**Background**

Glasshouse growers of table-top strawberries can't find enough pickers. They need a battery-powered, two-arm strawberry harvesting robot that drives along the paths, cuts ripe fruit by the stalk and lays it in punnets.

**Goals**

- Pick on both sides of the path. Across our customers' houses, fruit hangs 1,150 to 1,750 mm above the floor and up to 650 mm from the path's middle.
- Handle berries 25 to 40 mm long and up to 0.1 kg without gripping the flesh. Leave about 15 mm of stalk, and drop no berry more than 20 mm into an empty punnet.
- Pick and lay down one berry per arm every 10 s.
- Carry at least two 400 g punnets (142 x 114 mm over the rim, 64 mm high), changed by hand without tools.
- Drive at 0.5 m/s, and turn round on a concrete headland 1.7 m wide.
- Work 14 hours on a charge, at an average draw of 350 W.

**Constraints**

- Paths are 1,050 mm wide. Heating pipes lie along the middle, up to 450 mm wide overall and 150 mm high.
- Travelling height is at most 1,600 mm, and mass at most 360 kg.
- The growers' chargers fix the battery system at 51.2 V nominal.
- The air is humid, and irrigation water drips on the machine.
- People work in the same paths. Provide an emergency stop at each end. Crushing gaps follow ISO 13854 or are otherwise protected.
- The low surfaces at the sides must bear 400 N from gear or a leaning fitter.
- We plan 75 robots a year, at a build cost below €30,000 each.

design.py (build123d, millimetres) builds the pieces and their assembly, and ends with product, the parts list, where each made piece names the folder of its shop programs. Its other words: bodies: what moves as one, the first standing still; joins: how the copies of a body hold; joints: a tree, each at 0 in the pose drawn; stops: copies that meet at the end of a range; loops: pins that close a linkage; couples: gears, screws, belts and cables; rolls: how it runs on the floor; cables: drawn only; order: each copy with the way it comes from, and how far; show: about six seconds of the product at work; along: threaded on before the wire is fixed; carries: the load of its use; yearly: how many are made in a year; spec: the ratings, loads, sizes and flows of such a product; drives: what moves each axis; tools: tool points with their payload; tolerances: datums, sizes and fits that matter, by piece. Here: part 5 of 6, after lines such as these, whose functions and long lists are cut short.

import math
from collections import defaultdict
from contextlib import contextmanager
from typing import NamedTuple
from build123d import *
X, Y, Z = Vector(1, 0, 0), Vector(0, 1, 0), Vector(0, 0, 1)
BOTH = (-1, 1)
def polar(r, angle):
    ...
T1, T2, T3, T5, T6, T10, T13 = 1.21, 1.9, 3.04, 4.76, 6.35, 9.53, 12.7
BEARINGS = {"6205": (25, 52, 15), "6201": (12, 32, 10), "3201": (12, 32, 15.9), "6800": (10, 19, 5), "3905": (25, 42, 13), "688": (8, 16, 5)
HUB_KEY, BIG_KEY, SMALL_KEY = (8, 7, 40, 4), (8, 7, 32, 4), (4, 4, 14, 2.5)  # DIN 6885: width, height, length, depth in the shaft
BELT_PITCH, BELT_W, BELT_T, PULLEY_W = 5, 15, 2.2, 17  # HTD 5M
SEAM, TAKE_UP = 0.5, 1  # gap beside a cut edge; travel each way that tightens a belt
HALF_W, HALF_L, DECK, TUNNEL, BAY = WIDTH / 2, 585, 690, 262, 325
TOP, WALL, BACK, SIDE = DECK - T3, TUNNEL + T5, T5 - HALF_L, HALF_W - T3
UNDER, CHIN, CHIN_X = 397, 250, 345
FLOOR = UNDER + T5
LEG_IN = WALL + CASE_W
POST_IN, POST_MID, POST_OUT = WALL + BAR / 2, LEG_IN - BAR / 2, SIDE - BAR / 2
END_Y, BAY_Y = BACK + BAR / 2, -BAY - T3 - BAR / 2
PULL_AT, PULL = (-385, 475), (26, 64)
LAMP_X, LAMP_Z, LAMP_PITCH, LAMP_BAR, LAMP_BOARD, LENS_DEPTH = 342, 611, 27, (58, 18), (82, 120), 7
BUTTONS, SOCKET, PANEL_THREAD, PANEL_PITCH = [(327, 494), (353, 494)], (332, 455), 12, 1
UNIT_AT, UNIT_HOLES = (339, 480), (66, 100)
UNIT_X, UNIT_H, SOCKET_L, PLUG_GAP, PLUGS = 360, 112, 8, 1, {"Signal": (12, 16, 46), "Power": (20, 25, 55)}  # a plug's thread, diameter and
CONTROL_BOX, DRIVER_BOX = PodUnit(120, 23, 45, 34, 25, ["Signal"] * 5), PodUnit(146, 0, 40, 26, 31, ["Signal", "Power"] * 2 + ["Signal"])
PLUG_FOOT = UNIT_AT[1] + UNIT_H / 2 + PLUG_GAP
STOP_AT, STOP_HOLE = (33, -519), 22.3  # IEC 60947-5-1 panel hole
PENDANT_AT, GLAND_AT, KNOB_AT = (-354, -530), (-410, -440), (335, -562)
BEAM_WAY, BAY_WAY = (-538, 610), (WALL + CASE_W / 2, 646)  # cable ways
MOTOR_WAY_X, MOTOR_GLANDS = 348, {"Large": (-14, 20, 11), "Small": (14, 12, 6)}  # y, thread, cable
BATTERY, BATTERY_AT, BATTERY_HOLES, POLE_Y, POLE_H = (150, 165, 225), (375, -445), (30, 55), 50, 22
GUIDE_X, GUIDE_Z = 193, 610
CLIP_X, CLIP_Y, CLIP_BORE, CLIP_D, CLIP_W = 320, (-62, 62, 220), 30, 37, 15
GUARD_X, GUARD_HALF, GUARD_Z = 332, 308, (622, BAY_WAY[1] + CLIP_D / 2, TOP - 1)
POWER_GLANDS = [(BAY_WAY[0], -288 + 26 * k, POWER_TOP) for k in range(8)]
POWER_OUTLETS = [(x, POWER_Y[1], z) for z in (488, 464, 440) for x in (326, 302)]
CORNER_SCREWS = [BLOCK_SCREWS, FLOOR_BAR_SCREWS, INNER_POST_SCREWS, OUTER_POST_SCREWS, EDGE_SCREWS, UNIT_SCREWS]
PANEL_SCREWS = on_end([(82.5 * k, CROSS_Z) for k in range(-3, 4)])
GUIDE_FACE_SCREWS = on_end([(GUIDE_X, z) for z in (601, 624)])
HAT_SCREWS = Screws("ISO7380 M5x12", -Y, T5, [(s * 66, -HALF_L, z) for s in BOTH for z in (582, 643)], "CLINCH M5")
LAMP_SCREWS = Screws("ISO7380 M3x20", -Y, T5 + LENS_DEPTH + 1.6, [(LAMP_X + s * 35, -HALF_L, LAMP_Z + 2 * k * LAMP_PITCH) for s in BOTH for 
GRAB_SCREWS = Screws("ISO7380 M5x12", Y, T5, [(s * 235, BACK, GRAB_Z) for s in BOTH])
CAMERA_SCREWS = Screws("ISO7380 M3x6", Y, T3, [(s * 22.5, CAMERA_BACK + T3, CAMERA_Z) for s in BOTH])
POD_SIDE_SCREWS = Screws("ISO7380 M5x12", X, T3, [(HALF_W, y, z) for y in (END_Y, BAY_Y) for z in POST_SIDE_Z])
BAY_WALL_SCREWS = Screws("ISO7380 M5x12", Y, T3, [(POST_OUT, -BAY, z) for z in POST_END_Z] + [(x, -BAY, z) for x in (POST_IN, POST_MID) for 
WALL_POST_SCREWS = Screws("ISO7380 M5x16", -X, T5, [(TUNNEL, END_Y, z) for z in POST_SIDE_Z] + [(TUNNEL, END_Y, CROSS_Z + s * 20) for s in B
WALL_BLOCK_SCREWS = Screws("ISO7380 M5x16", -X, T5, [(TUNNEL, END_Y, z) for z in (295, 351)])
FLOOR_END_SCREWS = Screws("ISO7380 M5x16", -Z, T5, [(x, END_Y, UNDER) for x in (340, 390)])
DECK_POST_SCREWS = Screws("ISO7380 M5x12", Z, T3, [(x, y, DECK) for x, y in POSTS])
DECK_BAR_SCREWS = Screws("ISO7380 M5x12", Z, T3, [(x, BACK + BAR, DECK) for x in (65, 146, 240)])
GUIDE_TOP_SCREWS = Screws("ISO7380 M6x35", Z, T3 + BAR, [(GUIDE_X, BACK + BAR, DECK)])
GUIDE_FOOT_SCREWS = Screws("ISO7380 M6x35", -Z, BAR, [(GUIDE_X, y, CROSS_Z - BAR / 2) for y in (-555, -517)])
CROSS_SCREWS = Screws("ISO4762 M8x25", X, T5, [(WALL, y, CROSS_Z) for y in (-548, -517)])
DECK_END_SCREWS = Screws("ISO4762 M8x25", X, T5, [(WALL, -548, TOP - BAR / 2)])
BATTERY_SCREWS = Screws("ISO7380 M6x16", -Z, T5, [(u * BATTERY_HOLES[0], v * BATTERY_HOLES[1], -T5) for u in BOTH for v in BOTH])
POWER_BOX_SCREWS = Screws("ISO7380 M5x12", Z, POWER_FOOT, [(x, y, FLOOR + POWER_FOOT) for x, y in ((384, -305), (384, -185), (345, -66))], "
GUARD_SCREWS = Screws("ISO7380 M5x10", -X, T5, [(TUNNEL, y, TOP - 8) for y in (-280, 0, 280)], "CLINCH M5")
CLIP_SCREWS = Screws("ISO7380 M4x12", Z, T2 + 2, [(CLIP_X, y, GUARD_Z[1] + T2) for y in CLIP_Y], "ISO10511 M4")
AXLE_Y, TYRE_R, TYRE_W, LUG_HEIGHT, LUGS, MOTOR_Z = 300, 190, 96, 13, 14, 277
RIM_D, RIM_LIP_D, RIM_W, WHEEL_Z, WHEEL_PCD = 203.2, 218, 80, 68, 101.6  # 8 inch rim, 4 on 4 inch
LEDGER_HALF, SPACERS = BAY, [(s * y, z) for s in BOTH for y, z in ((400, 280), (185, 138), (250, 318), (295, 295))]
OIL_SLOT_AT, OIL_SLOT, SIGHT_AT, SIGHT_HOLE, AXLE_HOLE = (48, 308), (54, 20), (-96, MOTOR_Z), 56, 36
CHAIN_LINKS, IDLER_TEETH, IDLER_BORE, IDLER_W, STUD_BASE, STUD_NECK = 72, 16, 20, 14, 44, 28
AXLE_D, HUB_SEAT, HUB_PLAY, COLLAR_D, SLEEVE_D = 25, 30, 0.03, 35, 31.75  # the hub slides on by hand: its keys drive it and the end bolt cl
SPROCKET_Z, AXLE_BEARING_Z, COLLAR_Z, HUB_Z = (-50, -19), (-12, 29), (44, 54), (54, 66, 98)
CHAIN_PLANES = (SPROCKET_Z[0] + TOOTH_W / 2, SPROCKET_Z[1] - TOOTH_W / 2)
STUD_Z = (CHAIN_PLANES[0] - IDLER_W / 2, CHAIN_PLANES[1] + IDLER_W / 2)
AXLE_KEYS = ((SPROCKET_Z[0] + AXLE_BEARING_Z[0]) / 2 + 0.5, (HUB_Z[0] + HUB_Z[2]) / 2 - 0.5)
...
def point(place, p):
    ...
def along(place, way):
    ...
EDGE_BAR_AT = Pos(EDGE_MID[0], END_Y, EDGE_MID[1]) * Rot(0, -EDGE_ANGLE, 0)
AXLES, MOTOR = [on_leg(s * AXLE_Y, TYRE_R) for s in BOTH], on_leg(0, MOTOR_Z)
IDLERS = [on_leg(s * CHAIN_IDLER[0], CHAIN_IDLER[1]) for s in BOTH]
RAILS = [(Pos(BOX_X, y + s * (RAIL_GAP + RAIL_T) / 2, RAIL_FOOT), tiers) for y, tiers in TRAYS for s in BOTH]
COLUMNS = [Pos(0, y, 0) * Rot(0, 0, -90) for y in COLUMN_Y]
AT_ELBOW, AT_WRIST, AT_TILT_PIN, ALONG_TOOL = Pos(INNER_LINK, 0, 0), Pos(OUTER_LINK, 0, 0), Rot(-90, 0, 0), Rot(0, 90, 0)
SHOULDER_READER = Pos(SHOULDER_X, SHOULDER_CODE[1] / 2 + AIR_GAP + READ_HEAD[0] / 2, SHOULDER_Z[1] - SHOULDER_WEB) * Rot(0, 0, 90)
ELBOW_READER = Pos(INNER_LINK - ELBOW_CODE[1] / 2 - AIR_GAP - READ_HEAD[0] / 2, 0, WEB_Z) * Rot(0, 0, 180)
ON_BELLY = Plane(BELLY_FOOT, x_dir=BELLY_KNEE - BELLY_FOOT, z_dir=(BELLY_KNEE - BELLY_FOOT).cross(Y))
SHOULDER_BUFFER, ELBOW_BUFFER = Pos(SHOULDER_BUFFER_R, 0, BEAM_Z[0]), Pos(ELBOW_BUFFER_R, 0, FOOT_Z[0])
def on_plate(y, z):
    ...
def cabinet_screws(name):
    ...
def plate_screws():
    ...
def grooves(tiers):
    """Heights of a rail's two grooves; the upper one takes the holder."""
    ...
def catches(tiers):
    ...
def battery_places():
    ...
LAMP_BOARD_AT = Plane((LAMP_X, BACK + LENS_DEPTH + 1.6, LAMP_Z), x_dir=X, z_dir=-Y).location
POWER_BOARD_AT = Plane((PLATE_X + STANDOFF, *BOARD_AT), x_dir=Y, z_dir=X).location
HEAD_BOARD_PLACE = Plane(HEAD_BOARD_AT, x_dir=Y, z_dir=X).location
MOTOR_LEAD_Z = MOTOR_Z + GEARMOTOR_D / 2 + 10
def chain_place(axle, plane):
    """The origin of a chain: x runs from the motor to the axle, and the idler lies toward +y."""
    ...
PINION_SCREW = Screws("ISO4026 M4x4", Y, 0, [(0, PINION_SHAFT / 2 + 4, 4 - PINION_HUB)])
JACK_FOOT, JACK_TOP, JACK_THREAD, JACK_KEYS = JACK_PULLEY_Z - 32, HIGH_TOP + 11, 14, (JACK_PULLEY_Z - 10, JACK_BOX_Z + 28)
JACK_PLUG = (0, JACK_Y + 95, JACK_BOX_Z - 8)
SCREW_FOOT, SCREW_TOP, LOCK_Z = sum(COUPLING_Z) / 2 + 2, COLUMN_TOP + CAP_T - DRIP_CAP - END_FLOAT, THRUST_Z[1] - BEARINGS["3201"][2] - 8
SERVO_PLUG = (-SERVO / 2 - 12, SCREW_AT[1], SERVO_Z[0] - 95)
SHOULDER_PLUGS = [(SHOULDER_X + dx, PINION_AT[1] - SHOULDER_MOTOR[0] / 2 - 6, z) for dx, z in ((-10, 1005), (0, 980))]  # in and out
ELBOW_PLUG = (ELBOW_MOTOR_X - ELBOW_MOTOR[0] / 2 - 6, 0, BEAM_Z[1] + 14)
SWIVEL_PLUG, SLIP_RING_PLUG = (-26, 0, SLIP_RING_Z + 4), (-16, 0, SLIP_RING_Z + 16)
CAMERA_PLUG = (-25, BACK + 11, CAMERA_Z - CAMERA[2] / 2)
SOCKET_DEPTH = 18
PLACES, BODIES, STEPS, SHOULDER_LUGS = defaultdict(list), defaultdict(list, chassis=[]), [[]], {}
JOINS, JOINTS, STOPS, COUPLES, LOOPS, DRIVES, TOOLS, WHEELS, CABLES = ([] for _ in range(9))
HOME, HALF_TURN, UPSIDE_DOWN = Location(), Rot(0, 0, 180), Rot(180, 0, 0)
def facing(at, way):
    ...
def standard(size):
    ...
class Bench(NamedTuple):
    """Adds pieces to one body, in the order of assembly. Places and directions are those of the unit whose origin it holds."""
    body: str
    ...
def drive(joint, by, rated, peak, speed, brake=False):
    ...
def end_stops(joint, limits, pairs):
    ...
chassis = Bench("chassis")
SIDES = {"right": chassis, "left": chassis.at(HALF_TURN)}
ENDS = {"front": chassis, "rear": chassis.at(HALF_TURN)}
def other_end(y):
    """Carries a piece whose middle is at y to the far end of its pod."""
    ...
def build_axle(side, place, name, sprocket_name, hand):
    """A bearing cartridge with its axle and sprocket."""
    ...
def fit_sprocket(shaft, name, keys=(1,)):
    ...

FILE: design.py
def fit_idler(side, place, name, plane, hand):
    """An idler on its stud, in the plane of its chain."""
    stud, idler = side.at(place), side.joint(name, name, at=place * Pos(0, 0, plane), axis=Z * hand)
    with stud.group(name, -Z, 20):
        stud.put("Idler stud")
        if plane == CHAIN_PLANES[0]:
            stud.put("Idler sleeve", -Z, 45, Pos(0, 0, plane + IDLER_W / 2))
        _, wheel = stud.step([stud.copy("Idler race", Pos(0, 0, plane)), idler.copy("Idler sprocket")], -Z, 45)
        if plane == CHAIN_PLANES[1]:
            stud.put("Idler sleeve", -Z, 45, Pos(0, 0, STUD_Z[0]))
        stud.put("Idler washer", -Z, 10, Pos(0, 0, STUD_Z[0]))
        stud.screw(STUD_END_SCREW)
    stud.put("Stud washer", Z, 10)
    stud.screw(STUD_BOLT)
    return wheel


def fit_floor(label, side):
    with side.group(f"{label} floor", X, 200):
        floor = side.put("Pod floor")
        if label == "right":
            side.press_nuts(floor, POWER_BOX_SCREWS, sheet=T5)
        for (y, _, _), names in zip(MOTOR_GLANDS.values(), (("Large gland", "Large lock ring"), ("Small gland", "Gland lock ring"))):
            side.put(names[0], Z, 20, Pos(MOTOR_WAY_X, y, FLOOR))
            side.put(names[1], -Z, 20, facing((MOTOR_WAY_X, y, UNDER), -Z))
    side.screw(LEDGER_SCREWS)


def build_side(label, side):
    """One leg, and the pod's frame above it. The leg plate comes off outward with motor, chains and axles on it."""
    hand = 1 if label == "right" else -1
    names = [f"{label} {end} wheel" for end in ("front", "rear")[::hand]]
    plate = side.put("Leg plate")
    for at in (HOME, Pos(WALL + SEAM + LEG_IN, 0, 0) * HALF_TURN):
        side.put("Case rim", -X, at=at, weld=plate)  # MIG stitches
    case, shaft = side.at(MOTOR), side.joint(f"{label} gearmotor", f"{label} gearmotor shaft", at=MOTOR, axis=Z * hand)
    motor = case.step([case.copy("Wheel gearmotor"), shaft.copy("Gearmotor shaft")], Z)
    case.screw(GEARMOTOR_SCREWS)
    pinion = fit_sprocket(shaft, "Motor sprocket")
    wheels = []
    for place, idler_place, name, kind, plane in zip(AXLES, IDLERS, names, ("Inner sprocket", "Outer sprocket"), CHAIN_PLANES):
        wheel, driven = build_axle(side, place, name, kind, hand)
        idler = fit_idler(side, idler_place, f"{name} idler", plane, hand)
        chain = side.put("Chain", "wound", at=chain_place(place, plane))  # laid round the sprockets and closed with its joining link
        COUPLES.append({"follows": f"{name} idler", "drive": f"{label} gearmotor", "between": [idler, pinion], "belt": chain, "crossed": True})
        if "front" in name:
            COUPLES.insert(0, {"follows": f"{label} gearmotor", "drive": name, "between": [pinion, driven], "belt": chain})
            drive(name, motor, 180, 240, 200, brake=True)  # 2.4 N m x 45 x 2 x 0.85, the peak limited by the driver; both wheels share it, listed at the front one
        else:
            COUPLES.append({"follows": name, "drive": f"{label} gearmotor", "between": [driven, pinion], "belt": chain})
        wheels.append(wheel)
    side.put("Ledger", -X)
    side.step([side.copy("Case spacer", Pos(WALL, y, z)) for y, z in SPACERS], -X)
    side.step([side.copy("Leg post", at) for at in (HOME, other_end(BAY_Y))], -X)
    side.screw(CASE_OUT_SCREWS, *POST_OUT_SCREWS.at_ends())
    wall = side.put("Inner plate", -X, 80)
    side.screw(CASE_IN_SCREWS, *POST_IN_SCREWS.at_ends())
    side.put("Sight plug", -X, 12, facing((TUNNEL, *SIGHT_AT), -X), snap=wall)
    for s in BOTH:
        side.put("Axle plug", -X, 12, facing((TUNNEL, s * AXLE_Y, TYRE_R), -X), snap=wall)
        side.put("Oil plug", -X, 12, Pos(TUNNEL, s * OIL_SLOT_AT[0], OIL_SLOT_AT[1]), snap=wall)
    fit_floor(label, side)
    with side.group(f"{label} skirt", X, 130):
        side.press_nuts(side.put("Skirt"), SKIRT_SCREWS, sheet=T2)
    side.screw(SKIRT_SCREWS)
    with side.group(f"{label} cable guard", X):
        side.press_nuts(side.put("Cable guard"), GUARD_SCREWS, sheet=T2)
        side.step([side.copy("Cable clip", Pos(0, y, 0)) for y in CLIP_Y], -Z)
        side.screw(CLIP_SCREWS)
    side.screw(GUARD_SCREWS)
    for s, shift in ((1, HOME), (-1, other_end(END_Y))):
        side.put("Thick grommet", X, 12, facing((TUNNEL, s * BEAM_WAY[0], BEAM_WAY[1]), X), snap=wall)
        side.put("Floor bar", -Y * s, 30, shift)
        side.screw(FLOOR_END_SCREWS.mirrored(1, s))
        side.put("Leg block", -Y * s, 30, shift)
        side.put("Inner post", Z, 300, Pos(POST_IN, s * END_Y, 0))
        side.screw(WALL_BLOCK_SCREWS.mirrored(1, s), WALL_POST_SCREWS.mirrored(1, s))
    return wheels


def build_beam(label, end):
    """Closes the ladder that joins the two sides and carries the housing."""
    end.screw(*GUIDE_FOOT_SCREWS.at_sides())
    with end.group(f"{label} panel", -Y):
        end.put("End panel")
        end.put("Bright bar", -Y)
        end.screw(GRAB_SCREWS)
        with end.group(f"{label} camera", Y):
            end.press_nuts(end.put("Camera bracket"), HAT_SCREWS, sheet=T3)
            end.put("Depth camera", -Y)
            end.screw(CAMERA_SCREWS)
        end.screw(HAT_SCREWS)
    end.screw(PANEL_SCREWS, *GUIDE_FACE_SCREWS.at_sides())
    end.put("Deck bar")
    end.screw(*DECK_END_SCREWS.at_sides())


def build_corner(side, s, name, unit, used):
    """Closes one compartment of a pod; s is 1 at the side's own front. The unit is plugged up before the battery slides in."""
    here = lambda *patterns: [screws.mirrored(1, s) for screws in patterns]
    shift = lambda y: HOME if s > 0 else other_end(y)
    if name == "Base controller":
        with side.group("lamp corner", -Y):
            side.put("Lamp corner plate")
            side.put("Status lens", Y)
            side.put("Lamp board", Y, at=LAMP_BOARD_AT)
            side.screw(LAMP_SCREWS)
            side.step([side.copy("Push button", facing((x, -HALF_L, z), -Y)) for x, z in BUTTONS], -Y, 20)
            side.put("Charging socket", -Y, 20, facing((SOCKET[0], -HALF_L, SOCKET[1]), -Y))
    else:
        side.put("Corner plate", -Y * s, at=shift(T5 / 2 - HALF_L))
    side.step([side.copy("Post", Pos(POST_OUT, s * END_Y, 0)), side.copy("Edge bar", shift(END_Y) * EDGE_BAR_AT)], Y * s, 30)
    side.put(name, Y * s, 80, Plane((UNIT_X, s * BACK, UNIT_AT[1]), x_dir=-X * s, z_dir=Y * s).location)
    side.screw(*here(*CORNER_SCREWS))
    for k, kind in enumerate(unit.plugs):
        side.put(f"{kind} plug" if k < used else "Socket cap", Z, 12, Pos(UNIT_X + unit.socket_x(k), s * (BACK + unit.row), PLUG_FOOT))
    battery = side.at(battery_places()[s < 0])
    battery.put("Battery", X, 170)
    battery.screw(BATTERY_SCREWS)
    wall = side.put("Bay wall", Z, 300, shift(-BAY - T3 / 2))
    side.put("Thin grommet", Y * s, 12, facing((BAY_WAY[0], -s * BAY, BAY_WAY[1]), -Y * s), snap=wall)
    side.put("Post", X, 30, Pos(POST_OUT, s * BAY_Y, 0))
    side.screw(*here(BAY_WALL_SCREWS))
    cover = side.put("Pod side", X, at=HOME if s > 0 else Pos(SIDE + HALF_W, 0, 0) * HALF_TURN)
    side.put("Pod pull", X, 12, shift(PULL_AT[0]), snap=cover)
    side.screw(*here(POD_SIDE_SCREWS))


def fit_wheel(wheel):
    wheel.key(HUB_KEY, HUB_SEAT, AXLE_KEYS[1], BOTH)
    wheel.put("Wheel hub", Z, 80)
    wheel.put("End washer", Z, 50, Pos(0, 0, HUB_Z[2]))
    wheel.locked_screw(HUB_BOLT)
    tread = HOME if "right" in wheel.body else Pos(0, 0, 2 * WHEEL_Z) * UPSIDE_DOWN  # the chevrons point the same way on both sides
    _, tyre = wheel.step([wheel.copy("Rim"), wheel.copy("Tyre", tread)], Z, 120)
    wheel.screw(WHEEL_BOLTS)
    WHEELS.append([wheel.body, tyre])


def fit_stop_button(end):
    end.put("Stop backing", at=Pos(*STOP_AT, DECK))
    end.put("Stop button", at=Pos(*STOP_AT, DECK + 1))
    end.put("Stop lock ring", -Z, at=Pos(*STOP_AT, TOP - 7))


def build_robot():
    wheels = build_side("right", SIDES["right"])
    with chassis.group("left side", -X):
        wheels += build_side("left", SIDES["left"])
    for end in ENDS.values():
        end.put("Cross member", -Y, 100)
        end.screw(*CROSS_SCREWS.at_sides())
    with chassis.group("housing", Z, 400):
        box, links = build_housing()
    for label, end in ENDS.items():
        build_beam(label, end)
    build_corner(SIDES["right"], 1, "Base controller", CONTROL_BOX, 5)
    build_corner(SIDES["right"], -1, "Wheel driver", DRIVER_BOX, 5)
    build_corner(SIDES["left"], 1, "Wheel driver", DRIVER_BOX, 4)
    build_corner(SIDES["left"], -1, "Network switch", CONTROL_BOX, 4)
    chassis.put("Power box", [Z * 6, X * 200])
    chassis.screw(POWER_BOX_SCREWS)
    with chassis.group("front deck"):
        deck = chassis.put("Front deck")
        fit_stop_button(ENDS["front"])
        for name, at in (("Cord gland", GLAND_AT), ("Mode switch", KNOB_AT)):
            chassis.put(name, at=Pos(*at, DECK))
            chassis.put("Gland lock ring", -Z, at=Pos(*at, TOP - 4))
    with chassis.group("rear deck"):
        ENDS["rear"].put("Rear deck")
        fit_stop_button(ENDS["rear"])
    for end in ENDS.values():
        end.screw(*DECK_POST_SCREWS.at_sides(), *DECK_BAR_SCREWS.at_sides(), *GUIDE_TOP_SCREWS.at_sides())
    chassis.put("Pendant", at=Pos(*PENDANT_AT, DECK), rests=deck)
    for wheel in wheels:
        fit_wheel(wheel)
    for arm, chain in links.items():
        for build in (build_elbow, build_wrist, build_head):
            chain.append(build(arm, chain[-1]))
    fit_trays(box)
    return box, links


def build_jack(label, end, box):
    """A fixed yoke, and the two rods and the screw that carry one end of the housing on it."""
    rods = box.step([box.copy("Guide rod", Pos(x, JACK_Y, 0)) for x in (-ROD_X, ROD_X)], Z)
    box.screw(ROD_FOOT_SCREWS)

    def fit_collars(z, way):
        return [box.put("Stop collar", Z, 600, facing((x, JACK_Y, z), way), clamp=guide) for x, guide in zip((-ROD_X, ROD_X), rods)][0]
    collars, bushes = [fit_collars(COLLAR_FACES[0], -Z)], []
    with end.group(f"{label} yoke", Z, 500):
        yoke = end.put("Jack yoke")
        for x in (-ROD_X, ROD_X):
            for s in BOTH:
                bushes.append(end.put("Guide bush", Z * s, 30, facing((x, JACK_Y, GUIDE_Z + s * YOKE[2] / 2), Z * s), press=yoke))
        end.step([end.copy("Guide bracket", at) for at in (HOME, Pos(-2 * GUIDE_X, 0, 0))], -Y)
        end.screw(*YOKE_SCREWS.at_sides())
    collars.append(fit_collars(COLLAR_FACES[1], Z))
    end_stops("height", HEIGHT_RANGE, list(zip(collars, bushes))[::-1])
    jack = box.joint(f"{label} jack", f"{label} jack screw", at=Pos(0, JACK_Y, 0), z=LOW_Z)
    screw, nut = jack.step([jack.copy("Jack screw"), end.copy("Jack nut")], Z, 700)
    end.screw(JACK_NUT_SCREWS)
    box.bearing("6201", jack, Pos(0, JACK_Y, JACK_PULLEY_Z), -Z, 60, f"End bar-{1 + (label == 'rear')}", screw)
    jack.key(SMALL_KEY, JOURNAL_D, JACK_KEYS[0])
    pulley = jack.put("Jack pulley", -Z, 50, Pos(0, 0, JACK_BELT_Z))
    if label == "front":
        jack.key(SMALL_KEY, JOURNAL_D, JACK_KEYS[1])
        drive("height", box.step([box.copy("Jack gearmotor"), jack.copy("Jack quill")], Z, 130), 2400, 4800, 10, brake=True)  # 4.5 N m on Tr16 x 4; the brake keeps it from shaking down
        COUPLES.append({"follows": "front jack", "drive": "height", "ratio": 360 / JACK_LEAD, "between": [screw, nut], "unit": True})
    bar = box.put("End bar", at=Pos(0, 0, LOW_Z + HIGH_Z) * Rot(0, 180, 0))
    box.screw(ROD_TOP_SCREWS, *[JACK_MOTOR_SCREWS] * (label == "front"))
    box.put("Housing end", -Y, 110)
    box.screw(LOW_SCREWS, HIGH_SCREWS)
    box.bearing("6201", jack, Pos(0, JACK_Y, HIGH_TOP - BEARINGS["6201"][2]), Z, 60, bar, screw)
    return jack, pulley


def fit_pinion(shaft, at):
    pulley = shaft.at(at)
    copy = pulley.put("Motor pulley", along(at.inverse(), Z), 40)
    pulley.screw(PINION_SCREW)
    return copy


def fit_reader(web, at):
    web.put("Read head", -Z, 40, at)
    web.at(at).screw(READ_HEAD_SCREW)

def build_lift(arm, column):
    """The column with its rail, ball screw, servo and shoulder; gives the cable chain's bend, the carriage and the inner link."""
    carriage = column.joint(f"{arm} lift", f"{arm} carriage", "slide", limits=LIFT_RANGE, z=RUNNER_Z[0])
    spindle = column.joint(f"{arm} lift screw", f"{arm} lift screw", at=Pos(*SCREW_AT, 0), z=THRUST_Z[1])
    upright = column.put("Column")
    _, *runners = column.step([column.copy("Guide rail"), *(carriage.copy("Guide block", Pos(0, 0, z)) for z in RUNNER_Z)], X)
    column.screw(*(GUIDE_RAIL_SCREWS._replace(points=half) for half in (GUIDE_RAIL_SCREWS.points[6:], GUIDE_RAIL_SCREWS.points[:6])))
    STEPS[-1][-1]["aside"] = {runner: (0, 0, LIFT_RANGE[1]) for runner in runners}  # run up, off the lower screws
    with column.group(f"{arm} ball screw", X):
        plate = column.put("Thrust plate")
        inner = column.bearing("3201", spindle, Pos(*SCREW_AT, THRUST_Z[1] - BEARINGS["3201"][2]), Z, housing=plate)
        column.put("Bearing retainer")
        column.screw(RETAINER_SCREWS)
        buffer, _ = column.step([column.copy("Lift buffer", Pos(at) * UPSIDE_DOWN) for at in LIFT_BUFFERS], Z, 20)
        with column.group(f"{arm} ball nut"):
            screw, nut = spindle.step([spindle.copy("Ball screw"), carriage.copy("Ball nut")], Z)
            carriage.put("Nut bracket", Z, 620)
            carriage.screw(BALL_NUT_SCREWS)
            spindle.put("Thrust seal", -Z, 60, Pos(0, 0, THRUST_Z[1] + T3), press=screw)
        spindle.put("Small lock ring", -Z, 40, Pos(0, 0, LOCK_Z))
        coupling = spindle.put("Coupling", -Z, 30, clamp=screw)
    column.screw(THRUST_PLATE_SCREWS)
    for _, y, z in SHEAR_PINS:
        JOINS.append([column.put("Shear pin", X, 35, facing(((EAR - COLUMN_FACE) / 2, y, z), X), press=plate), upright, "press"])
    with column.group(f"{arm} lift motor", -Z, 300):
        shelf = column.put("Servo plate")
        column.put("Servo seal", Z, 15, Pos(*SCREW_AT, SERVO_Z[1]), press=shelf)
        motor = column.step([column.copy("Lift motor"), spindle.copy("Lift motor shaft")], -Z)
        column.screw(SERVO_SCREWS)
    column.screw(SERVO_PLATE_SCREWS)
    with column.group(f"{arm} column cap"):
        cap = column.put("Column cap")
        column.put("Lift bumper", -Z, 10, Pos(*BUMPER_AT, COLUMN_TOP), glue=cap)
    column.screw(CAP_SCREWS)
    column.bearing("6800", spindle, Pos(*SCREW_AT, SCREW_TOP - BEARINGS["6800"][2]), Z, 20, shaft=screw)
    column.put("Drip cap", Z, 10, Pos(*SCREW_AT, COLUMN_TOP + CAP_T), press=cap)
    link = build_shoulder(arm, carriage)
    carriage.screw(RUNNER_SCREWS, NUT_BRACKET_SCREWS)
    loop = column.joint(f"{arm} chain bend", f"{arm} chain bend", "slide", Pos(DRAG_X - DRAG_R, DRAG_Y, 0), limits=[end / 2 for end in LIFT_RANGE], z=DRAG_BEND_Z)._replace(origin=column.origin)
    column.step([column.copy("Cable chain trough"), loop.copy("Cable chain bend"), carriage.copy("Cable chain run")], Y, 100)
    COUPLES.append({"follows": f"{arm} chain bend", "drive": f"{arm} lift", "ratio": 0.5, "cable": True})
    column.screw(DRAG_FOOT_SCREWS)
    carriage.screw(DRAG_TOP_SCREWS)
    carriage.put("Camera coupler", X)
    carriage.screw(COUPLER_SCREWS)
    with carriage.group(f"{arm} shoulder cover", [X * 8, Z * -130]):
        carriage.press_nuts(carriage.put("Shoulder cover"), SHOULDER_COVER_SCREWS)
    carriage.screw(SHOULDER_COVER_SCREWS)
    JOINS.extend([[inner, screw, "press"], [coupling, motor[1], "clamp"]])
    STOPS.append({"joint": f"{arm} lift", "at": LIFT_STOP, "between": [carriage.fitted("Carriage"), buffer]})
    COUPLES.append({"follows": f"{arm} lift screw", "drive": f"{arm} lift", "ratio": -360 / SCREW_LEAD, "between": [screw, nut], "unit": True})
    drive(f"{arm} lift", motor, 300, 900, 500, brake=True)  # 0.64 N m at 3000 rpm on a 10 mm lead; up or down, the driver holds the push on an obstacle to 140 N
    return loop, carriage, link


def swing(limit, pose):
    return -limit - pose, limit - pose


def build_shoulder(arm, carriage):
    pose = POSES[arm][0]
    link = carriage.joint(f"{arm} shoulder", f"{arm} inner link", at=Pos(SHOULDER_X, 0, 0) * Rot(0, 0, pose), limits=swing(SHOULDER_LIMIT, pose), z=RING_Z)
    shaft = carriage.joint(f"{arm} shoulder motor", f"{arm} shoulder pinion", at=Pos(*PINION_AT, SHOULDER_Z[0] - T5))
    with carriage.group(f"{arm} shoulder", X, 130):
        carriage.put("Shoulder housing")
        carriage.step([carriage.copy("Shoulder outer ring"), link.copy("Shoulder inner ring")], Z)
        carriage.screw(RING_SCREWS)
        SHOULDER_LUGS[arm] = carriage.screw(STOP_SCREWS)
        with link.group(f"{arm} shoulder pulley", -Z):
            pulley = link.put("Shoulder pulley")
            link.put("Shoulder code ring", at=Pos(0, 0, SHOULDER_BELT_Z + PULLEY_W + 1), glue=pulley)
        link.screw(PULLEY_SCREWS)
        fit_reader(carriage, SHOULDER_READER)
        band = carriage.put("Shoulder belt", -Z, 40, Pos(SHOULDER_X, 0, SHOULDER_BELT_Z) * Rot(0, 0, 90))
        with carriage.group(f"{arm} shoulder motor", -Z):  # the pinion's open end slides into the belt
            plate = carriage.put("Shoulder plate")
            carriage.put("Small grommet", Z, 12, Pos(SHOULDER_X, 0, SHOULDER_Z[0] - T5), snap=plate)
            motor = carriage.step([carriage.copy("Shoulder motor"), shaft.copy("Shoulder motor shaft")], -Z)
            carriage.screw(SHOULDER_MOTOR_SCREWS)
            shaft.key(SMALL_KEY, PINION_SHAFT, PINION_KEY_Z)
            pinion = fit_pinion(shaft, Pos(0, 0, SHOULDER_BELT_Z - SHOULDER_Z[0] + T5))
        carriage.screw(SHOULDER_PLATE_SCREWS)
        carriage.put("Carriage", -X)
        carriage.screw(SHOULDER_SCREWS)
    COUPLES.append({"follows": f"{arm} shoulder motor", "drive": f"{arm} shoulder", "between": [pinion, pulley], "belt": band})
    drive(f"{arm} shoulder", motor, 12, 20, 180, brake=True)  # 0.48 N m x 10 x 3 x 0.85
    return link


def build_elbow(arm, link):
    shoulder_pose, pose, _ = POSES[arm]
    elbow, (bore, _, width) = link.at(AT_ELBOW), BEARINGS["3905"]
    outer = link.joint(f"{arm} elbow", f"{arm} outer link", at=AT_ELBOW * Rot(0, 0, pose), limits=swing(ELBOW_LIMIT, pose), z=ELBOW_TOP)
    shaft = link.joint(f"{arm} elbow motor", f"{arm} elbow pinion", at=Pos(ELBOW_MOTOR_X, 0, BEAM_Z[1]) * UPSIDE_DOWN, axis=-Z)
    with link.group(f"{arm} inner link", Z, 300):
        link.put("Inner link")
        shoulder_buffer = link.put("Joint buffer", -Z, 20, SHOULDER_BUFFER)
        with link.group(f"{arm} elbow motor"):
            motor = link.step([link.copy("Elbow motor"), shaft.copy("Elbow motor shaft")], Z)
            shaft.key(SMALL_KEY, PINION_SHAFT, PINION_KEY_Z)
        link.screw(ELBOW_MOTOR_SCREWS)
        with link.group(f"{arm} elbow bearing"):
            housing = elbow.put("Elbow housing")
            upper = elbow.bearing("3905", outer, Pos(0, 0, ELBOW_TOP - width), Z, housing=housing)
        elbow.screw(ELBOW_SCREWS)
        stop = link.put("Elbow stop")
        link.screw(STOP_BLOCK_SCREWS)
        with outer.group(f"{arm} elbow shaft", Z, 120):
            spindle = outer.put("Elbow shaft")
            outer.put("Elbow seal", -Z, 100, press=spindle)
            outer.put("Link foot")
            outer.screw(FOOT_SCREWS)
            elbow_buffer = outer.put("Joint buffer", -Z, 20, ELBOW_BUFFER)
        outer.put("Elbow sleeve", -Z, 80, Pos(0, 0, WEB_Z + width))
        elbow.bearing("3905", outer, Pos(0, 0, WEB_Z), -Z, 50, housing)
        outer.key(SMALL_KEY, bore, ELBOW_KEY_Z, aside=-40)
        with outer.group(f"{arm} elbow pulley", -Z, 40):
            pulley = outer.put("Elbow pulley")
            outer.put("Code ring", at=Pos(0, 0, ELBOW_BELT_Z + PULLEY_W + 1), glue=pulley)
        outer.put("Elbow lock ring", -Z, 30, facing((0, 0, ELBOW_LOCK_Z), -Z))
        fit_reader(link, ELBOW_READER)
        band = link.put("Elbow belt", -Z, 40, Pos(ELBOW_MOTOR_X, 0, ELBOW_BELT_Z))
        pinion = fit_pinion(shaft, Pos(0, 0, BEAM_Z[1] - ELBOW_BELT_Z) * UPSIDE_DOWN)
        link.put("Belt cover", -Z, 40)
        link.screw(TRAY_SCREWS, way=[Z * -45])
        hub = link.put("Shoulder hub", -Z)
    link.screw(BEAM_SCREWS)
    link.put("Cable bush", Z, 135, Pos(0, 0, BEAM_Z[0] + 6), rests=hub)
    outer.put("Elbow liner", Z, 115, Pos(0, 0, SHAFT_TOP), rests=spindle)
    link.put("Lead clip")
    link.screw(LEAD_CLIP_SCREW)
    link.put("Link hood", [Z * 12, X * -4, Z * 50])  # over the finished wiring
    link.screw(HOOD_SCREWS, way=[Z * 65])
    JOINS.append([upper, spindle, "press"])
    COUPLES.append({"follows": f"{arm} elbow motor", "drive": f"{arm} elbow", "between": [pinion, pulley], "belt": band})
    drive(f"{arm} elbow", motor, 5.4, 10, 240, brake=True)  # 0.32 N m x 10 x 2 x 0.85
    end_stops(f"{arm} shoulder", swing(SHOULDER_LIMIT, shoulder_pose), [(shoulder_buffer, lug) for lug in SHOULDER_LUGS[arm]])
    end_stops(f"{arm} elbow", swing(ELBOW_LIMIT, pose), [(elbow_buffer, stop)] * 2)
    return outer


def build_wrist(arm, outer):
    pose = POSES[arm][2]
    wrist, cover = outer.at(AT_WRIST), outer.at(ON_BELLY.location)
    yoke = wrist.joint(f"{arm} swivel", f"{arm} yoke", at=Pos(0, 0, TILT_Z) * Rot(0, 0, pose), limits=swing(SWIVEL_LIMIT, pose), z=NECK + BRIDGE)
    with outer.group(f"{arm} outer link"):
        first = outer.put("Link side")
        back = outer.put("Link back", Y)
        with outer.group(f"{arm} link belly", Y, 60):
            belly = outer.put("Link belly")
            cover.press_nuts(belly, LINK_COVER_SCREWS, sheet=T2)
        second = outer.put("Left link side", Y)
        JOINS.extend([side, strap, "weld"] for side in (first, second) for strap in (back, belly))  # TIG, ground flush
    for s, places in ROOT_DOWELS.items():
        for at in places:
            outer.put("Root dowel", Y * s, 20, facing(at - Y * s * ROOT_DOWEL[1] / 2, Y * s), press=outer.fitted("Link foot"))  # facing pairs, in one clamp
    outer.screw(*LINK_FOOT_SCREWS.at_ends())
    cover.put("Link cover", -Z, 8)
    cover.screw(LINK_COVER_SCREWS)
    with outer.group(f"{arm} wrist", X, 40):
        housing = wrist.put("Wrist housing")
        outer.press_nuts(housing, *TENON_SCREWS.at_ends())
        wrist.press_nuts(housing, WRIST_CAP_SCREWS)
        servo = wrist.step([wrist.copy("Swivel servo"), yoke.copy("Swivel output")], Z, 90)
        drive(f"{arm} swivel", servo, 2, 3, 300)
        wrist.screw(SWIVEL_SCREWS)
        with wrist.group(f"{arm} slip ring", Z, 40):
            turning = yoke.at(Pos(0, 0, SLIP_RING_Z - TILT_Z))
            _, rotor = wrist.step([wrist.copy("Slip ring"), turning.copy("Slip ring rotor")], Z)
            JOINS.append([turning.put("Rotor bush", -Z, 10, press=rotor), servo[1], "press"])
        wrist.screw(SLIP_RING_SCREWS)
        wrist.put("Wrist cap")
        wrist.screw(WRIST_CAP_SCREWS)
        yoke.dowelled_screw(YOKE_TOP_SCREWS, yoke.put("Head yoke", -Z))
    outer.screw(*TENON_SCREWS.at_ends())
    return yoke


def build_tool(arm, head, pull):
    """Two cutting jaws above two gripping jaws on one pivot, all worked by one link.

    The tool screws into the actuator's rod as a cartridge. It seats on the socket's shoulder, and the set screw on its flat clocks it.
    """
    with head.group(f"{arm} tool", X, 40):
        tube = head.put("Tool tube")
        with head.group(f"{arm} jaw stack", X, 180):
            clevis = pull.put("Link clevis")
            JOINS.append([*pull.screw(PULL_ROD), clevis, "glue"])  # strong threadlocker
            for layer, kind, hand in ((1.5, "Cutting", 1), (0.5, "Cutting", -1), (-0.5, "Gripping", -1), (-1.5, "Gripping", 1)):
                name = f"{arm} {'left' if hand > 0 else 'right'} {kind.lower()} jaw"
                blade = head.joint(name, name, at=Pos(PIVOT_X, 0, layer * JAW_LAYER))  # its range is the link's stroke
                leaf = blade.at((HOME if hand > 0 else UPSIDE_DOWN) * Pos(0, 0, -JAW_T / 2))
                if kind == "Cutting":
                    leaf.put("Cutting jaw", Y, 15)
                else:
                    with leaf.group(name, Y, 15):
                        leaf.put("Jaw pad", -Y, 5, glue=leaf.put("Gripping jaw"))
                x, y = polar(STROKE - LINK_SHUT, -hand * JAW_OPEN)
                LOOPS.append({"between": [name, pull.body], "type": "slot", "at": tuple(point(blade.origin, (-LINK_SHUT, 0, 0))), "axis": tuple(Z),
                              "along": tuple(along(blade.origin, (x + LINK_SHUT, y, 0)).normalized())})
            pull.put("Link pin", Z, 12, Pos(PIVOT_X - LINK_SHUT, 0, 0), press=clevis)
        head.put("Jaw pivot", Z, 15, Pos(PIVOT_X, 0, 0), press=tube)
    head.screw(TUBE_SCREW)
    TOOLS.append({"on": tube, "at": tuple(point(head.origin, (TOOL_REACH, 0, 0))), "payload_kg": 0.1})


def build_head(arm, yoke):
    head = yoke.joint(f"{arm} tilt", f"{arm} head", axis=Y, limits=TILT_RANGE)
    pull = head.joint(f"{arm} jaws", f"{arm} jaw link", "slide", axis=X, limits=(0, STROKE))
    with head.group(f"{arm} head", -Z, 95):
        shell = head.put("Head shell")
        head.press_nuts(shell, BACK_SCREWS)
        head.put("Vent filter", -X, glue=shell)
        head.put("Tool socket", -X, 80, ALONG_TOOL, glue=shell)
        inner = head.bearing("688", yoke, facing((0, HEAD / 2, 0), -Y), Y, 15)
        JOINS.append([inner.replace("Inner", "Outer"), shell, "glue"])
        for s in BOTH:
            lamp = head.at(Pos(0, s * HEAD_LAMP_Y, 0))
            lamp.put("Head lamp", -X)
            lamp.put("Heat plate", [X * -2, Y * -s * 8, X * -50])
            lamp.screw(HEAT_PLATE_SCREWS)
            head.put("Stereo camera", -X, at=Pos(0, 0, s * PORT_Z))
        head.screw(STEREO_SCREWS)
        drive(f"{arm} tilt", head.step([head.copy("Tilt servo"), yoke.copy("Tilt output")], Y, 20), 1.5, 3, 300)
        head.screw(TILT_CASE_SCREWS)
        drive(f"{arm} jaws", head.step([head.copy("Jaw actuator"), pull.copy("Actuator rod")], -X, 70), 60, 90, 30)
        head.screw(ACTUATOR_SCREWS)
        with head.group(f"{arm} head back", -X, 60):
            back = head.put("Head back")
            head.press_nuts(back, FACE_SCREW)
            head.put("Strain relief", -X, 10, facing((HEAD_BACK, *HEAD_WAY), -X), snap=back)
            head.put("Head gasket", X, glue=back)
            head.put("Head fan", X)
            head.screw(HEAD_FAN_SCREWS)
            head.put("Head board", X, at=HEAD_BOARD_PLACE)
            head.screw(HEAD_BOARD_SCREWS)
        head.screw(BACK_SCREWS, FACE_SCREW)
        build_tool(arm, head, pull)
    yoke.dowelled_screw(TILT_OUTPUT_SCREWS, yoke.fitted("Head yoke"))
    yoke.put("Tilt pin", Y, 20, AT_TILT_PIN, press=inner)
    yoke.at(AT_TILT_PIN).screw(TILT_PIN_SCREWS)
    return head


def build_electronics(box):
    with box.group("electronics", Z, 700):
        plate = box.put("Electronics plate")
        JOINS.extend([post, plate, "press"] for post in box.step([box.copy("Standoff", facing(p, X)) for p in BOARD_SCREWS.sunk(1.6 + STANDOFF)], -X, 15))
        box.press_nuts(plate, *plate_screws(), sheet=T3)
        box.put("Distribution board", X, at=POWER_BOARD_AT)
        box.screw(BOARD_SCREWS)
        box.put("Board cover", X, at=on_plate(*BOARD_AT))
        box.at(on_plate(*BOARD_AT)).screw(BOARD_COVER_SCREWS)
        for name, (*_, places) in CABINET.items():
            for unit in (box.at(on_plate(*at)) for at in places):
                unit.put(name)
                unit.screw(cabinet_screws(name))
        box.put("Fan", X, at=on_plate(*FAN_AT))
        box.screw(FAN_SCREWS)
        for at in PLATE_WAYS:
            box.put("Thin grommet", -X, 12, facing((PLATE_X, *at), X), snap=plate)
    box.screw(PLATE_FOOT_SCREWS)


def fit_window(side):
    """The glands of the loose cables over the window, and the safety edge along its top."""
    for y in LOOP_Y:
        side.put("Cable gland", X, at=facing((BOX_X, y, LOOP_Z), X))
        side.put("Gland lock ring", -X, at=facing((IN_X, y, LOOP_Z), -X))
    side.put("Window safety edge", -X)
    side.screw(WINDOW_EDGE_SCREWS)


def fit_hatch(side):
    side.step([side.copy("Hatch bar", Pos(0, 0, z - HATCH_Z[0])) for z in HATCH_Z], -X)
    side.screw(HATCH_BAR_SCREWS)
    side.put("Service hatch", X)
    side.screw(HATCH_SCREWS)


def build_housing():
    box = chassis.joint("height", "housing", "slide", limits=HEIGHT_RANGE, z=GUIDE_Z)
    halves = {"front": box, "rear": box.at(HALF_TURN)}
    floor = box.put("Housing floor")
    box.put("Tensioner nut", Z, 10, Pos(*IDLER_BOLT.sunk(IDLER_BOLT.grip)), press=floor)
    for half in halves.values():
        half.put("End bar", -Z)
        half.put("Sill", -Z)
        half.screw(BASE_END_SCREWS, BASE_SCREWS)
    jacks, pulleys = zip(*(build_jack(label, ENDS[label], half) for label, half in halves.items()))
    links = {}
    for arm, place in zip(POSES, COLUMNS):
        column = box.at(place)
        with box.group(f"{arm} column", Z, 700):
            links[arm] = [column, *build_lift(arm, column)]
        column.screw(COLUMN_FOOT_SCREWS)
    band = box.put("Jack belt", -Z, 40, Pos(0, JACK_Y, JACK_BELT_Z) * Rot(0, 0, 90))
    for jack in jacks:
        jack.put("Pulley flange", -Z, 30, Pos(0, 0, JACK_BELT_Z - T2))
        jack.put("Small lock ring", -Z, 30, facing((0, 0, JACK_BELT_Z - T2), -Z))
    COUPLES.append({"follows": "rear jack", "drive": "front jack", "between": pulleys[::-1], "belt": band})
    roller = box.joint("belt tensioner", "tensioner roller", at=Pos(IDLER_AT), z=JACK_BELT_Z)
    box.step([box.copy("Tensioner cam"), roller.copy("Tensioner roller")], -Z)
    box.locked_screw(IDLER_BOLT)
    box.put("Belly pan", -Z)
    box.screw(*PAN_SCREWS.at_sides())
    build_electronics(box)
    for place, y in zip(COLUMNS, COLUMN_Y):
        box.put("Column brace", Z, 450, Pos(0, y - COLUMN_Y[0], 0))
        box.at(place).screw(COLUMN_BRACE_SCREWS)
    for jack in jacks:
        jack.put("Small lock ring", Z, 30, Pos(0, 0, HIGH_TOP))  # run down until the end play is gone, then locked by its pegs
    box.screw(PLATE_TOP_SCREWS, way=[Z * -20, X * 100])
    for half, name, fit_out, shift in zip(halves.values(), ("Open side", "Closed side"), (fit_window, fit_hatch), (0, -2 * SILL_X)):
        with half.group(name.lower(), X):
            half.put(name)
            fit_out(half)
            for at, tiers in RAILS:
                rail = half.put("Tall tray rail" if tiers == TRAYS[0][1] else "Low tray rail", X, at=at)
                for catch in catches(tiers):
                    half.put("Catch pin", Y, 20, at * facing(catch, Y), press=rail)
                half.at(at).screw(RAIL_SCREWS)
            box.put("Top rail", at=Pos(shift, 0, 0))
            half.screw(TOP_RAIL_SCREWS)
        half.screw(BAR_END_SCREWS, SILL_SCREWS)
    box.screw(*BRACE_SCREWS.at_sides())
    with box.group("lid", Z, 450):
        lid = box.put("Housing lid")
        for y in COLUMN_Y:
            box.put("Safety edge", at=Pos(0, y, 0), glue=lid)
        for at in LID_HOLES:
            box.put("Lid plug", Z, 12, Pos(*at, BOX_TOP), snap=lid)
        box.put("Aerial", at=Pos(*AERIAL_AT, BOX_TOP))
        box.put(standard("ISO10511 M6"), -Z, at=facing((*AERIAL_AT, LID), -Z))
    box.screw(*LID_SCREWS.at_sides())
    return box, links


def fit_trays(box):
    """Each pair of rails takes a holder. It slides in over the catch pins and drops behind them."""
    for k, half in enumerate((box, box.at(HALF_TURN))):
        for kind, (y, tiers) in zip(("Tall", "Low"), TRAYS):
            tray = half.at(Pos(BOX_X, y, RAIL_FOOT + grooves(tiers)[-1] - GROOVE[0] / 2))
            holder = tray.put("Tray holder", [Z * 2.85, X * (RAIL_L + 10)])
            JOINS.extend([holder, f"{kind} tray rail-{2 * k + n}", "rests"] for n in (1, 2))
            if kind == "Tall":
                tray.put("Punnet", Z, 90, Pos(RAIL_L / 2, 0, T2), rests=holder)


housing, ARMS = build_robot()


# ================================================================ cables
def cable(d, *corners, colour="black", radius=None):
    """A cable along straight runs with bends of over three diameters. A bench among the corners says whose the next ones are."""
    bench, stations = chassis, []
    for corner in corners:
        if isinstance(corner, Bench):
            bench = corner
        else:
            stations.append((bench.body, point(bench.origin, corner[:3]), corner[3] if len(corner) > 3 else radius or 3.2 * d))
    ways = [(b[1] - a[1]).normalized() for a, b in zip(stations, stations[1:])]
    through = [(*stations[0][:2], ways[0])]
    for (body, at, r), before, after in zip(stations[1:], ways, ways[1:]):
        lead = max(r * math.tan(math.radians(before.get_angle(after)) / 2), 1)
        through += [(body, at - before * lead, before), (body, at + after * lead, after)]
    through.append((*stations[-1][:2], ways[-1]))
    CABLES.append({"d": d, "finish": f"{colour} rubber", "through": [[body, tuple(at), tuple(way)] for body, at, way in through]})


def twin_lead(bench, *corners):
    for side, colour in zip(BOTH, ("red", "black")):
        cable(1.4, bench, *((x, y + 0.8 * side, z + 0.8 * side) for x, y, z in corners), colour=colour)


# Where each cable lies in the bundle along a bay: radius and angle about its middle
BAY_LANES = {"link": (10.5, 52), "bus": (12, 90), "data": (11.5, 121), "left feed": (9, 172), "right feed": (9, 248), "signal": (11.5, 299), "phases": (9, 351),
             "supply": (10.5, 5), "stop": (10.5, 160), "minus": (10.5, 206), "charge": (10.5, 258), "plus": (10.5, 310), "buttons": (0, 0)}
END_UNITS, POLE_TOP = {-1: CONTROL_BOX, 1: DRIVER_BOX}, FLOOR + BATTERY[2] + POLE_H
BOARD_X, SOCKET_X, LOOSE_X = PLATE_X + STANDOFF + TERMINAL_Z, PLATE_X + T3 + SOCKET_DEPTH, 226


def lane(name, *ys, side=1):
    x, z = (a + b for a, b in zip(BAY_WAY, polar(*BAY_LANES[name])))
    return [(side * x, y, z) for y in ys]


def to_unit(side, end, k, z, y=None):
    """Down into plug k of a pod's unit."""
    unit = END_UNITS[end]
    x, row = side * (UNIT_X + unit.socket_x(k)), -BACK - unit.row
    return [(x, end * (y or row), z), (x, end * row, PLUG_FOOT + PLUGS[unit.plugs[k]][2])]


def lane_to_unit(name, side, end, k, above=11):
    """Out of a lane, over the battery's terminals and down into plug k."""
    (x, y, z), plug = to_unit(side, end, k, POLE_TOP + above)
    return [*lane(name, end * 415, side=side), (x, end * 495, z), (x, y, z), plug]

def from_power_box(name, k, end=-1):
    """Up from gland k of the power box into a lane."""
    x, y, z = POWER_GLANDS[k]
    (joins,) = lane(name, y + end * 50)
    return [(x, y, z + SOCKET_L), ((x + joins[0]) / 2, y, joins[2]), joins]


def into_housing(k, z, x=GUARD_X + 16):
    """A loose loop from height z: it lifts off the bay's floor as the housing rises, and lies down there as it sinks."""
    y = LOOP_Y[k]
    return [(x, y + 70, z, 50), (x, y + 10, DECK, 100), housing, (BOX_X + 44, y, LOOP_Z), (LOOSE_X, y, LOOP_Z)]


def from_outlet(k, reach=30):
    x, y, z = POWER_OUTLETS[k]
    return [(x, y + SOCKET_L, z), (x, reach, z)]


def outlet_to_housing(k, gland):
    return [*from_outlet(k), *into_housing(gland, POWER_OUTLETS[k][2])]


def socket(name, side, k, copy=0):
    (_, h, _), lower, upper, places = CABINET[name]
    y, z = places[copy]
    return SOCKET_X, y + (upper if side > 0 else lower)[k], z + side * (h / 2 + SOCKET_L)


def wire_base():
    pole_x, pole_z = BATTERY_AT[0] - 12, FLOOR + BATTERY[2] + 10
    near_pole, far_pole = -BATTERY_AT[1] - POLE_Y, -BATTERY_AT[1] + POLE_Y
    # the batteries in series
    for s in BOTH:
        cable(8, (s * pole_x, -near_pole, pole_z + 7), *lane("link", -near_pole, near_pole, side=s), (s * pole_x, near_pole, pole_z + 7), colour="red")
    lead = lambda s: [(s * pole_x, far_pole, pole_z), (s * 340, far_pole, pole_z), (s * 318, 540, pole_z), (s * 286, 540, 619)]
    cable(8, *lead(1), *lead(-1)[::-1], colour="red")
    cable(8, *from_power_box("plus", 1), *lane("plus", -far_pole), (pole_x, -far_pole, pole_z), colour="red")
    cable(8, *from_power_box("minus", 2), *lane("minus", -420), (286, -485, 602), (286, -534, 602), (90, -534, 602), (-40, -531, 616), (-288, -531, 616), (-315, -531, pole_z),
          (-330, -far_pole, pole_z), (-pole_x, -far_pole, pole_z))
    cable(8, *from_power_box("charge", 0), *lane("charge", -385), (283, -385, SOCKET[1]), (283, -565, SOCKET[1]), (SOCKET[0], -565, SOCKET[1]))
    # wheel drivers and motors
    cable(11, *from_power_box("right feed", 7, 1), *lane_to_unit("right feed", 1, 1, 1))
    cable(11, *from_power_box("left feed", 6, 1), *lane("left feed", 430), (288, 485, 603), (288, 537, 603), (-290, 537, 603), (-345, 536, 628), *to_unit(-1, 1, 3, 628))
    cable(5, *lane_to_unit("bus", 1, -1, 4, above=23)[::-1], *lane_to_unit("bus", 1, 1, 4, above=23))
    cable(5, *to_unit(1, 1, 0, 610, 548)[::-1], *to_unit(-1, 1, 0, 610, 548))
    for s in BOTH:
        for name, k, (y, _, d) in zip(("phases", "signal"), (2 + s, 2), MOTOR_GLANDS.values()):
            cable(d, *lane_to_unit(name, s, 1, k, above=d)[::-1], *lane(name, y, side=s), (s * 315, y, 590), (s * MOTOR_WAY_X, s * y, 380 + 14 * d), (s * MOTOR_WAY_X, s * y, MOTOR_LEAD_Z))
    # the safety relay's buttons
    cable(5, *from_power_box("stop", 4), *lane("stop", -425), (286, -490, 611), (286, -531, 611), (110, -531, 611), (*STOP_AT, 611), (*STOP_AT, DECK - 41), colour="yellow")
    rear_stop, z = [-v for v in STOP_AT], lane("data", 0)[0][2]
    cable(5, *from_outlet(1, 20), (273, 90, POWER_OUTLETS[1][2]), (273, 90, z), (273, 120, z), *lane("data", 160, 440), (284, 495, 615), (284, 528, 615), (30, 528, 615),
          (*rear_stop, 615), (*rear_stop, DECK - 41), colour="yellow")
    (near, z), (x, _) = BUTTONS
    cable(5, *from_power_box("buttons", 3), *lane("buttons", -420), (294, -420, z), (286, -566.5, z), (near, -566.5, z))
    cable(3, (near, -567.5, z), (x, -567.5, z))
    cable(3, (*KNOB_AT, DECK - 16), (*KNOB_AT, z + 30), (x, -567.5, z + 4))
    # base controller, status lamps, pendant, network switch, cameras
    cable(6, *from_power_box("supply", 5), *lane_to_unit("supply", 1, -1, 3))
    cable(5, (UNIT_AT[0], BACK + LENS_DEPTH + 1.6, LAMP_Z), *to_unit(1, -1, 2, LAMP_Z))
    x, y = PENDANT_AT
    cable(4, (x, y + 42, DECK + 16), (x, y + 70, DECK + 16), (x + 20, y + 40, DECK + 62), (x - 50, -594, DECK + 55), (-440, -594, 380), (-405, -594, 380), (-425, -594, DECK + 66),
          (*GLAND_AT, DECK + 66), (*GLAND_AT, 660), (GLAND_AT[0], -562, 650), (-330, -548, 616), *to_unit(1, -1, 1, 616, 548))
    cable(6, *to_unit(1, -1, 0, 608, 544)[::-1], *to_unit(-1, -1, 1, 608, 544), colour="white")
    from_camera = lambda end, y, z: [*((CAMERA_PLUG[0], -end * v, w) for v, w in (CAMERA_PLUG[1:], (CAMERA_PLUG[1], 560), (-525, 560))), (-110, end * y, z)]
    cable(5, *from_camera(-1, 537, 600), *to_unit(-1, -1, 0, 600, 537))
    cable(5, *from_camera(1, 527, 611), (-282, 527, 611), (-282, 490, 611), *lane("data", 425, side=-1), *lane_to_unit("data", -1, -1, 3))
    # loose loops into the housing: data, return, drive rail, logic rail, the stop line and the safety edges
    port, (_, _, z) = socket("Vision computer", -1, 2), lane("data", 0)[0]
    cable(6, *to_unit(-1, -1, 2, 620, 539)[::-1], (288, -537, 620), (288, -495, 620), *lane("data", -430, -45), (273, -10, z), (273, 25, z), (273, 25, 420),
          *into_housing(0, 420, GUARD_X + 30), (LOOSE_X, LOOP_Y[0], 745), (LOOSE_X, port[1], 745), (SOCKET_X, port[1], 745), port, colour="white")
    for k, (outlet, up, colour) in enumerate(zip((0, 2, 3), INLETS.values(), ("black", "red", "red")), 1):
        x, y, z = PLATE_X + STANDOFF + INLET_Z, BOARD_AT[0] + BOARD_COVER[0] / 2 + 24, BOARD_AT[1] + up
        cable(6, *outlet_to_housing(outlet, k), (LOOSE_X, y + 10 * (k - 1), z), (x, y, z), (x, BOARD_AT[0] + INLET_X, z), colour=colour)
    x, y, z = port = socket("Arm controller", -1, 3, 1)
    cable(5, *outlet_to_housing(4, 4), (LOOSE_X, y, z - 18), (x, y, z - 18), port, colour="yellow")
    # the three safety edges in series
    to_window, first, second, last = EDGE_LEADS
    cable(6, *outlet_to_housing(5, 5), (LOOSE_X, last[1], BRACE_Z), (*last, BRACE_Z), (*last, BOX_TOP))
    cable(4, housing, (*first, BOX_TOP), (*first, BRACE_Z), (first[0], -140, LID - 4), (first[0], -60, LID - 4), (*second, BRACE_Z), (*second, BOX_TOP))
    x, y, z = IN_X - WINDOW_EDGE[0] / 2, 20 - WINDOW[0], WINDOW[2] - 5
    cable(4, housing, (*to_window, BOX_TOP), (*to_window, BRACE_Z), (LOOSE_X, y, BRACE_Z), (LOOSE_X, y, z), (x, y, z))


def wire_plate():
    terminal = lambda u, v: (BOARD_X, BOARD_AT[0] + u * TERMINAL_X, BOARD_AT[1] + v * (POWER_BOARD[1] / 2 - 3))

    def lead(d, a, za, *between, b, zb, **more):
        cable(d, housing, a, (*a[:2], za), *between, (*b[:2], zb), b, **more)
    for copy, u in enumerate(BOTH):
        inner, middle, outer = (socket("Arm controller", -1, k, copy) for k in ((4, 3, 0), (0, 1, 4))[copy])
        y = BOARD_AT[0] + u * 102
        lead(8, terminal(u, 1), 728, (SOCKET_X, y, 728), (SOCKET_X, y, 671), b=inner, zb=671)
        lead(5, socket("Vision computer", -1, 3 * copy), 752, (214, u * 75, 752), (214, middle[1], 679), b=middle, zb=679, colour="white")
        y, z = outer[1] + u * 45, 560 - 30 * copy
        lead(5, socket("Converter 24 V", -1, copy), z, (SOCKET_X, y, z), (SOCKET_X, y, 679), b=outer, zb=679)
        lead(6, terminal(u, -1), 555, b=socket(("Converter 24 V", "Converter 12 V")[copy], -1, (2, 0)[copy]), zb=555)
    a, b = (socket("Arm controller", -1, 2, copy) for copy in (1, 0))
    lead(5, a, 668, (204, a[1], 668), (204, b[1], 668), b=b, zb=668, colour="yellow")  # the stop line goes on to the front arm and the jack
    b = socket("Vision computer", -1, 1)
    lead(7, socket("Converter 12 V", -1, 1), 555, (LOOSE_X, 220, 555), (LOOSE_X, b[1], 555), (LOOSE_X, b[1], 745), b=b, zb=745)
    lead(3, socket("Vision computer", 1, 1), 965, b=(SOCKET_X - 10, FAN_AT[0], FAN_AT[1] + FAN / 2), zb=965)
    lead(3, socket("Vision computer", 1, 2), 980, (SOCKET_X, -395, 980), (SOCKET_X, -395, 1034), (AERIAL_AT[0], -395, 1034), b=(*AERIAL_AT, BOX_TOP - 13), zb=1034)
    lead(7, socket("Arm controller", 1, 2), 930, (SOCKET_X, -320, 930), (SOCKET_X, JACK_PLUG[1], 880), b=JACK_PLUG, zb=880)


def wire_arm(copy, column, loop, carriage, link, outer, yoke, head):
    (way_y, way_z), wrist, dip = PLATE_WAYS[copy], outer.at(AT_WRIST), TRAY_FOOT + 9
    (plug_in, plug_out), far_plug = SHOULDER_PLUGS, (2 * ELBOW_MOTOR_X - ELBOW_PLUG[0], 0, ELBOW_PLUG[2])

    def through_chain(y, z, x=105):
        turns = [(at, y, DRAG_BEND_Z - DRAG_R, DRAG_R - 1) for at in (DRAG_BACK, DRAG_X)]
        return [column, (DRAG_BACK, x, z), (DRAG_BACK, y, z), loop, *turns, carriage, (DRAG_X, y, DRAG_WAY_Z)]

    def under_elbow(y):
        return [(BEAM_WAY_X + 5, y, dip), (INNER_LINK, y, dip), outer]

    def service_loop(joint, y, z, rise):
        """Out from a joint's axis and nearly twice round it: the coil opens and closes as the joint turns."""
        r = LOOP_R[joint]
        return [(0, y, z), (r, y, z), *((*polar(r * math.sqrt(2), 45 + 90 * k), z + rise * k, r - (1 if k else 7)) for k in range(7))]
    # The chain's links that pass from its fixed side to its moving side are drawn as two plain strands
    cable(DRAG_H, column, (DRAG_BACK, DRAG_Y, DRAG_ANCHOR_Z[0]), loop, (DRAG_BACK, DRAG_Y, DRAG_BEND_Z))
    cable(DRAG_H, loop, (DRAG_X, DRAG_Y, DRAG_BEND_Z), carriage, (DRAG_X, DRAG_Y, DRAG_RUN_Z[0]))
    x, y, z = socket("Arm controller", 1, 1, copy)
    cable(8, housing, (x, y, z), (x, way_y + 6, way_z), (118, way_y + 6, way_z), (118, way_y + 6, SERVO_PLUG[2]), column, (-85, 118, SERVO_PLUG[2]), (-85, *SERVO_PLUG[1:]), SERVO_PLUG, colour="orange")
    # power and CAN, from drive to drive; in the chain, a cable made for bends of five diameters
    x, y, z = socket("Arm controller", 1, 0, copy)
    cable(7, housing, (x, y, z), (x, way_y - 6, way_z), (105, way_y - 6, way_z), *through_chain(DRAG_Y - 4, way_z), (80, DRAG_Y - 4, DRAG_WAY_Z), (66, -5, 1048), (plug_in[0], -25, plug_in[2]), plug_in)
    cable(7, carriage, plug_out, (SHOULDER_X, 5, plug_out[2]), link, (0, 5, ELBOW_PLUG[2]), ELBOW_PLUG)
    cable(6, link, far_plug, (BEAM_WAY_X + 5, 2, far_plug[2]), *under_elbow(3.3), (0, 3.3, 1320), (150, 3.3, 1400), (215, 0, SWIVEL_PLUG[2]), wrist, SWIVEL_PLUG)
    (x, _, z), (ring_x, _, ring_z) = SWIVEL_PLUG, SLIP_RING_PLUG
    twin_lead(wrist, (x + 3, 3, z + 4), (x + 3, 3, ring_z), (ring_x, 3, ring_z))
    # the cameras' own cable, as far as the carriage
    (x, y, z), (near, far) = socket("Vision computer", 1, 3 * copy), ((COUPLER_AT[0], end, COUPLER_AT[2]) for end in about(COUPLER_AT[1], COUPLER[1])[::-1])
    cable(5, housing, (x, y, z), (x, y, 950), (195, way_y, 950), (195, way_y, way_z + 9), (92, way_y, way_z + 9), *through_chain(DRAG_Y + 4.5, way_z - 17, 92),
          (60, DRAG_Y + 4.5, DRAG_WAY_Z + 6), (near[0], near[1] + 7, near[2]), near)
    # their twisting lead of loose micro-coax cores, with a service loop over each joint: under 250 degrees a metre
    x, y, z = LEAD_CLIP_AT
    round_motor = [(ELBOW_MOTOR_X + dx, aside, z) for dx, aside in ((-36, y), (-16, -29.5), (13, -29.5), (33, -12))]
    cable(LEAD_D, carriage, far, (far[0], -30, far[2]), (SHOULDER_X, -30, DRAG_WAY_Z), (SHOULDER_X, -4, DRAG_WAY_Z), link, *service_loop("shoulder", -4, 1246, -2),
          (20, -LOOP_R["shoulder"], 1234), (52, y + 2, 1228), (x - 14, y, z), *round_motor, (BEAM_WAY_X + 5, -4.8, z), *under_elbow(-4.8),
          *service_loop("elbow", -4.8, 1284, 2), (35, -LOOP_R["elbow"], 1300), (150, -6, 1394), (215, -4, ring_z), wrist, (ring_x, -4, ring_z))
    # read heads
    x, y, z = point(SHOULDER_READER, (8, 0, -READ_HEAD[2]))
    cable(2, carriage, (x, y, z), (x, y, z - 15), (*BELT_SIGHT, z - 15), (*BELT_SIGHT, 1030), (x + 15, y + 2, 1030))
    x, y, z = point(ELBOW_READER, (READ_HEAD[0] / 2, 2, -9))
    cable(2, link, (x, y, z), (x - 4, 10, z), (BEAM_WAY_X - 4, 8, z), (BEAM_WAY_X - 4, 7, far_plug[2] - 5), (far_plug[0], 3, far_plug[2] - 5))
    # the slip ring's lead, and the head's own
    plug = lambda name: tuple(point(HEAD_BOARD_PLACE, (*HEAD_PLUGS[name], 1.6)))
    (y, z), fan = HEAD_WAY, Vector(HEAD_FAN_AT)
    cable(6, yoke, (0, 0, SLIP_RING_Z - ROTOR[1] - TILT_Z), (2.5, 0, NECK + 1.5), (-80, 0, NECK + 1.5), head, (-85, y - 30, z), (-55, y, z), (-17, y, z))
    for name, x, s in (("arm", -1, 1), ("video", 3, -1)):
        cable(2.5, head, (-17, y + 1.3 * s, z), (x, y + 1.3 * s, z), (x, 15 - 2 * s, -16), (x, 15 - 2 * s, 8), (x, *plug(name)[1:]), plug(name))
    for name, x, end in (("tilt", -9, (-9, HEAD_WALL - HEAD / 2 + TILT_SERVO[1], 0)), ("jaws", -11, (-6, 3, -4)), ("upper camera", 8, (FACE_IN - 4, 20, PORT_Z)),
                         ("lower camera", 8, (FACE_IN - 4, 20, -PORT_Z)), ("left lamp", 8, (LAMP_BACK, HEAD_LAMP_Y, LAMP_LEAD_Z))):
        twin_lead(head, plug(name), (x, *plug(name)[1:]), end)
    twin_lead(head, plug("right lamp"), (10, *plug("right lamp")[1:]), (15.5, -HEAD_LAMP_Y, -22), (16.5, -HEAD_LAMP_Y, -10), (LAMP_BACK, -HEAD_LAMP_Y, LAMP_LEAD_Z))
    twin_lead(head, plug("fan"), (-8, *plug("fan")[1:]), (-8, 34, 32), (-8, 0, 32), tuple(fan + (3, HEAD_FAN[0] / 2, 2)))


wire_base()
wire_plate()
for number, benches in enumerate(ARMS.values()):
    wire_arm(number, *benches)


def arm_at(arm, lift, shoulder, elbow, swivel, tilt, jaws):
    turns = {f"{arm} {name}": angle - pose for name, angle, pose in zip(("shoulder", "elbow", "swivel"), (shoulder, elbow, swivel), POSES[arm])}
    return {f"{arm} lift": lift, **turns, f"{arm} tilt": tilt, f"{arm} jaws": jaws}
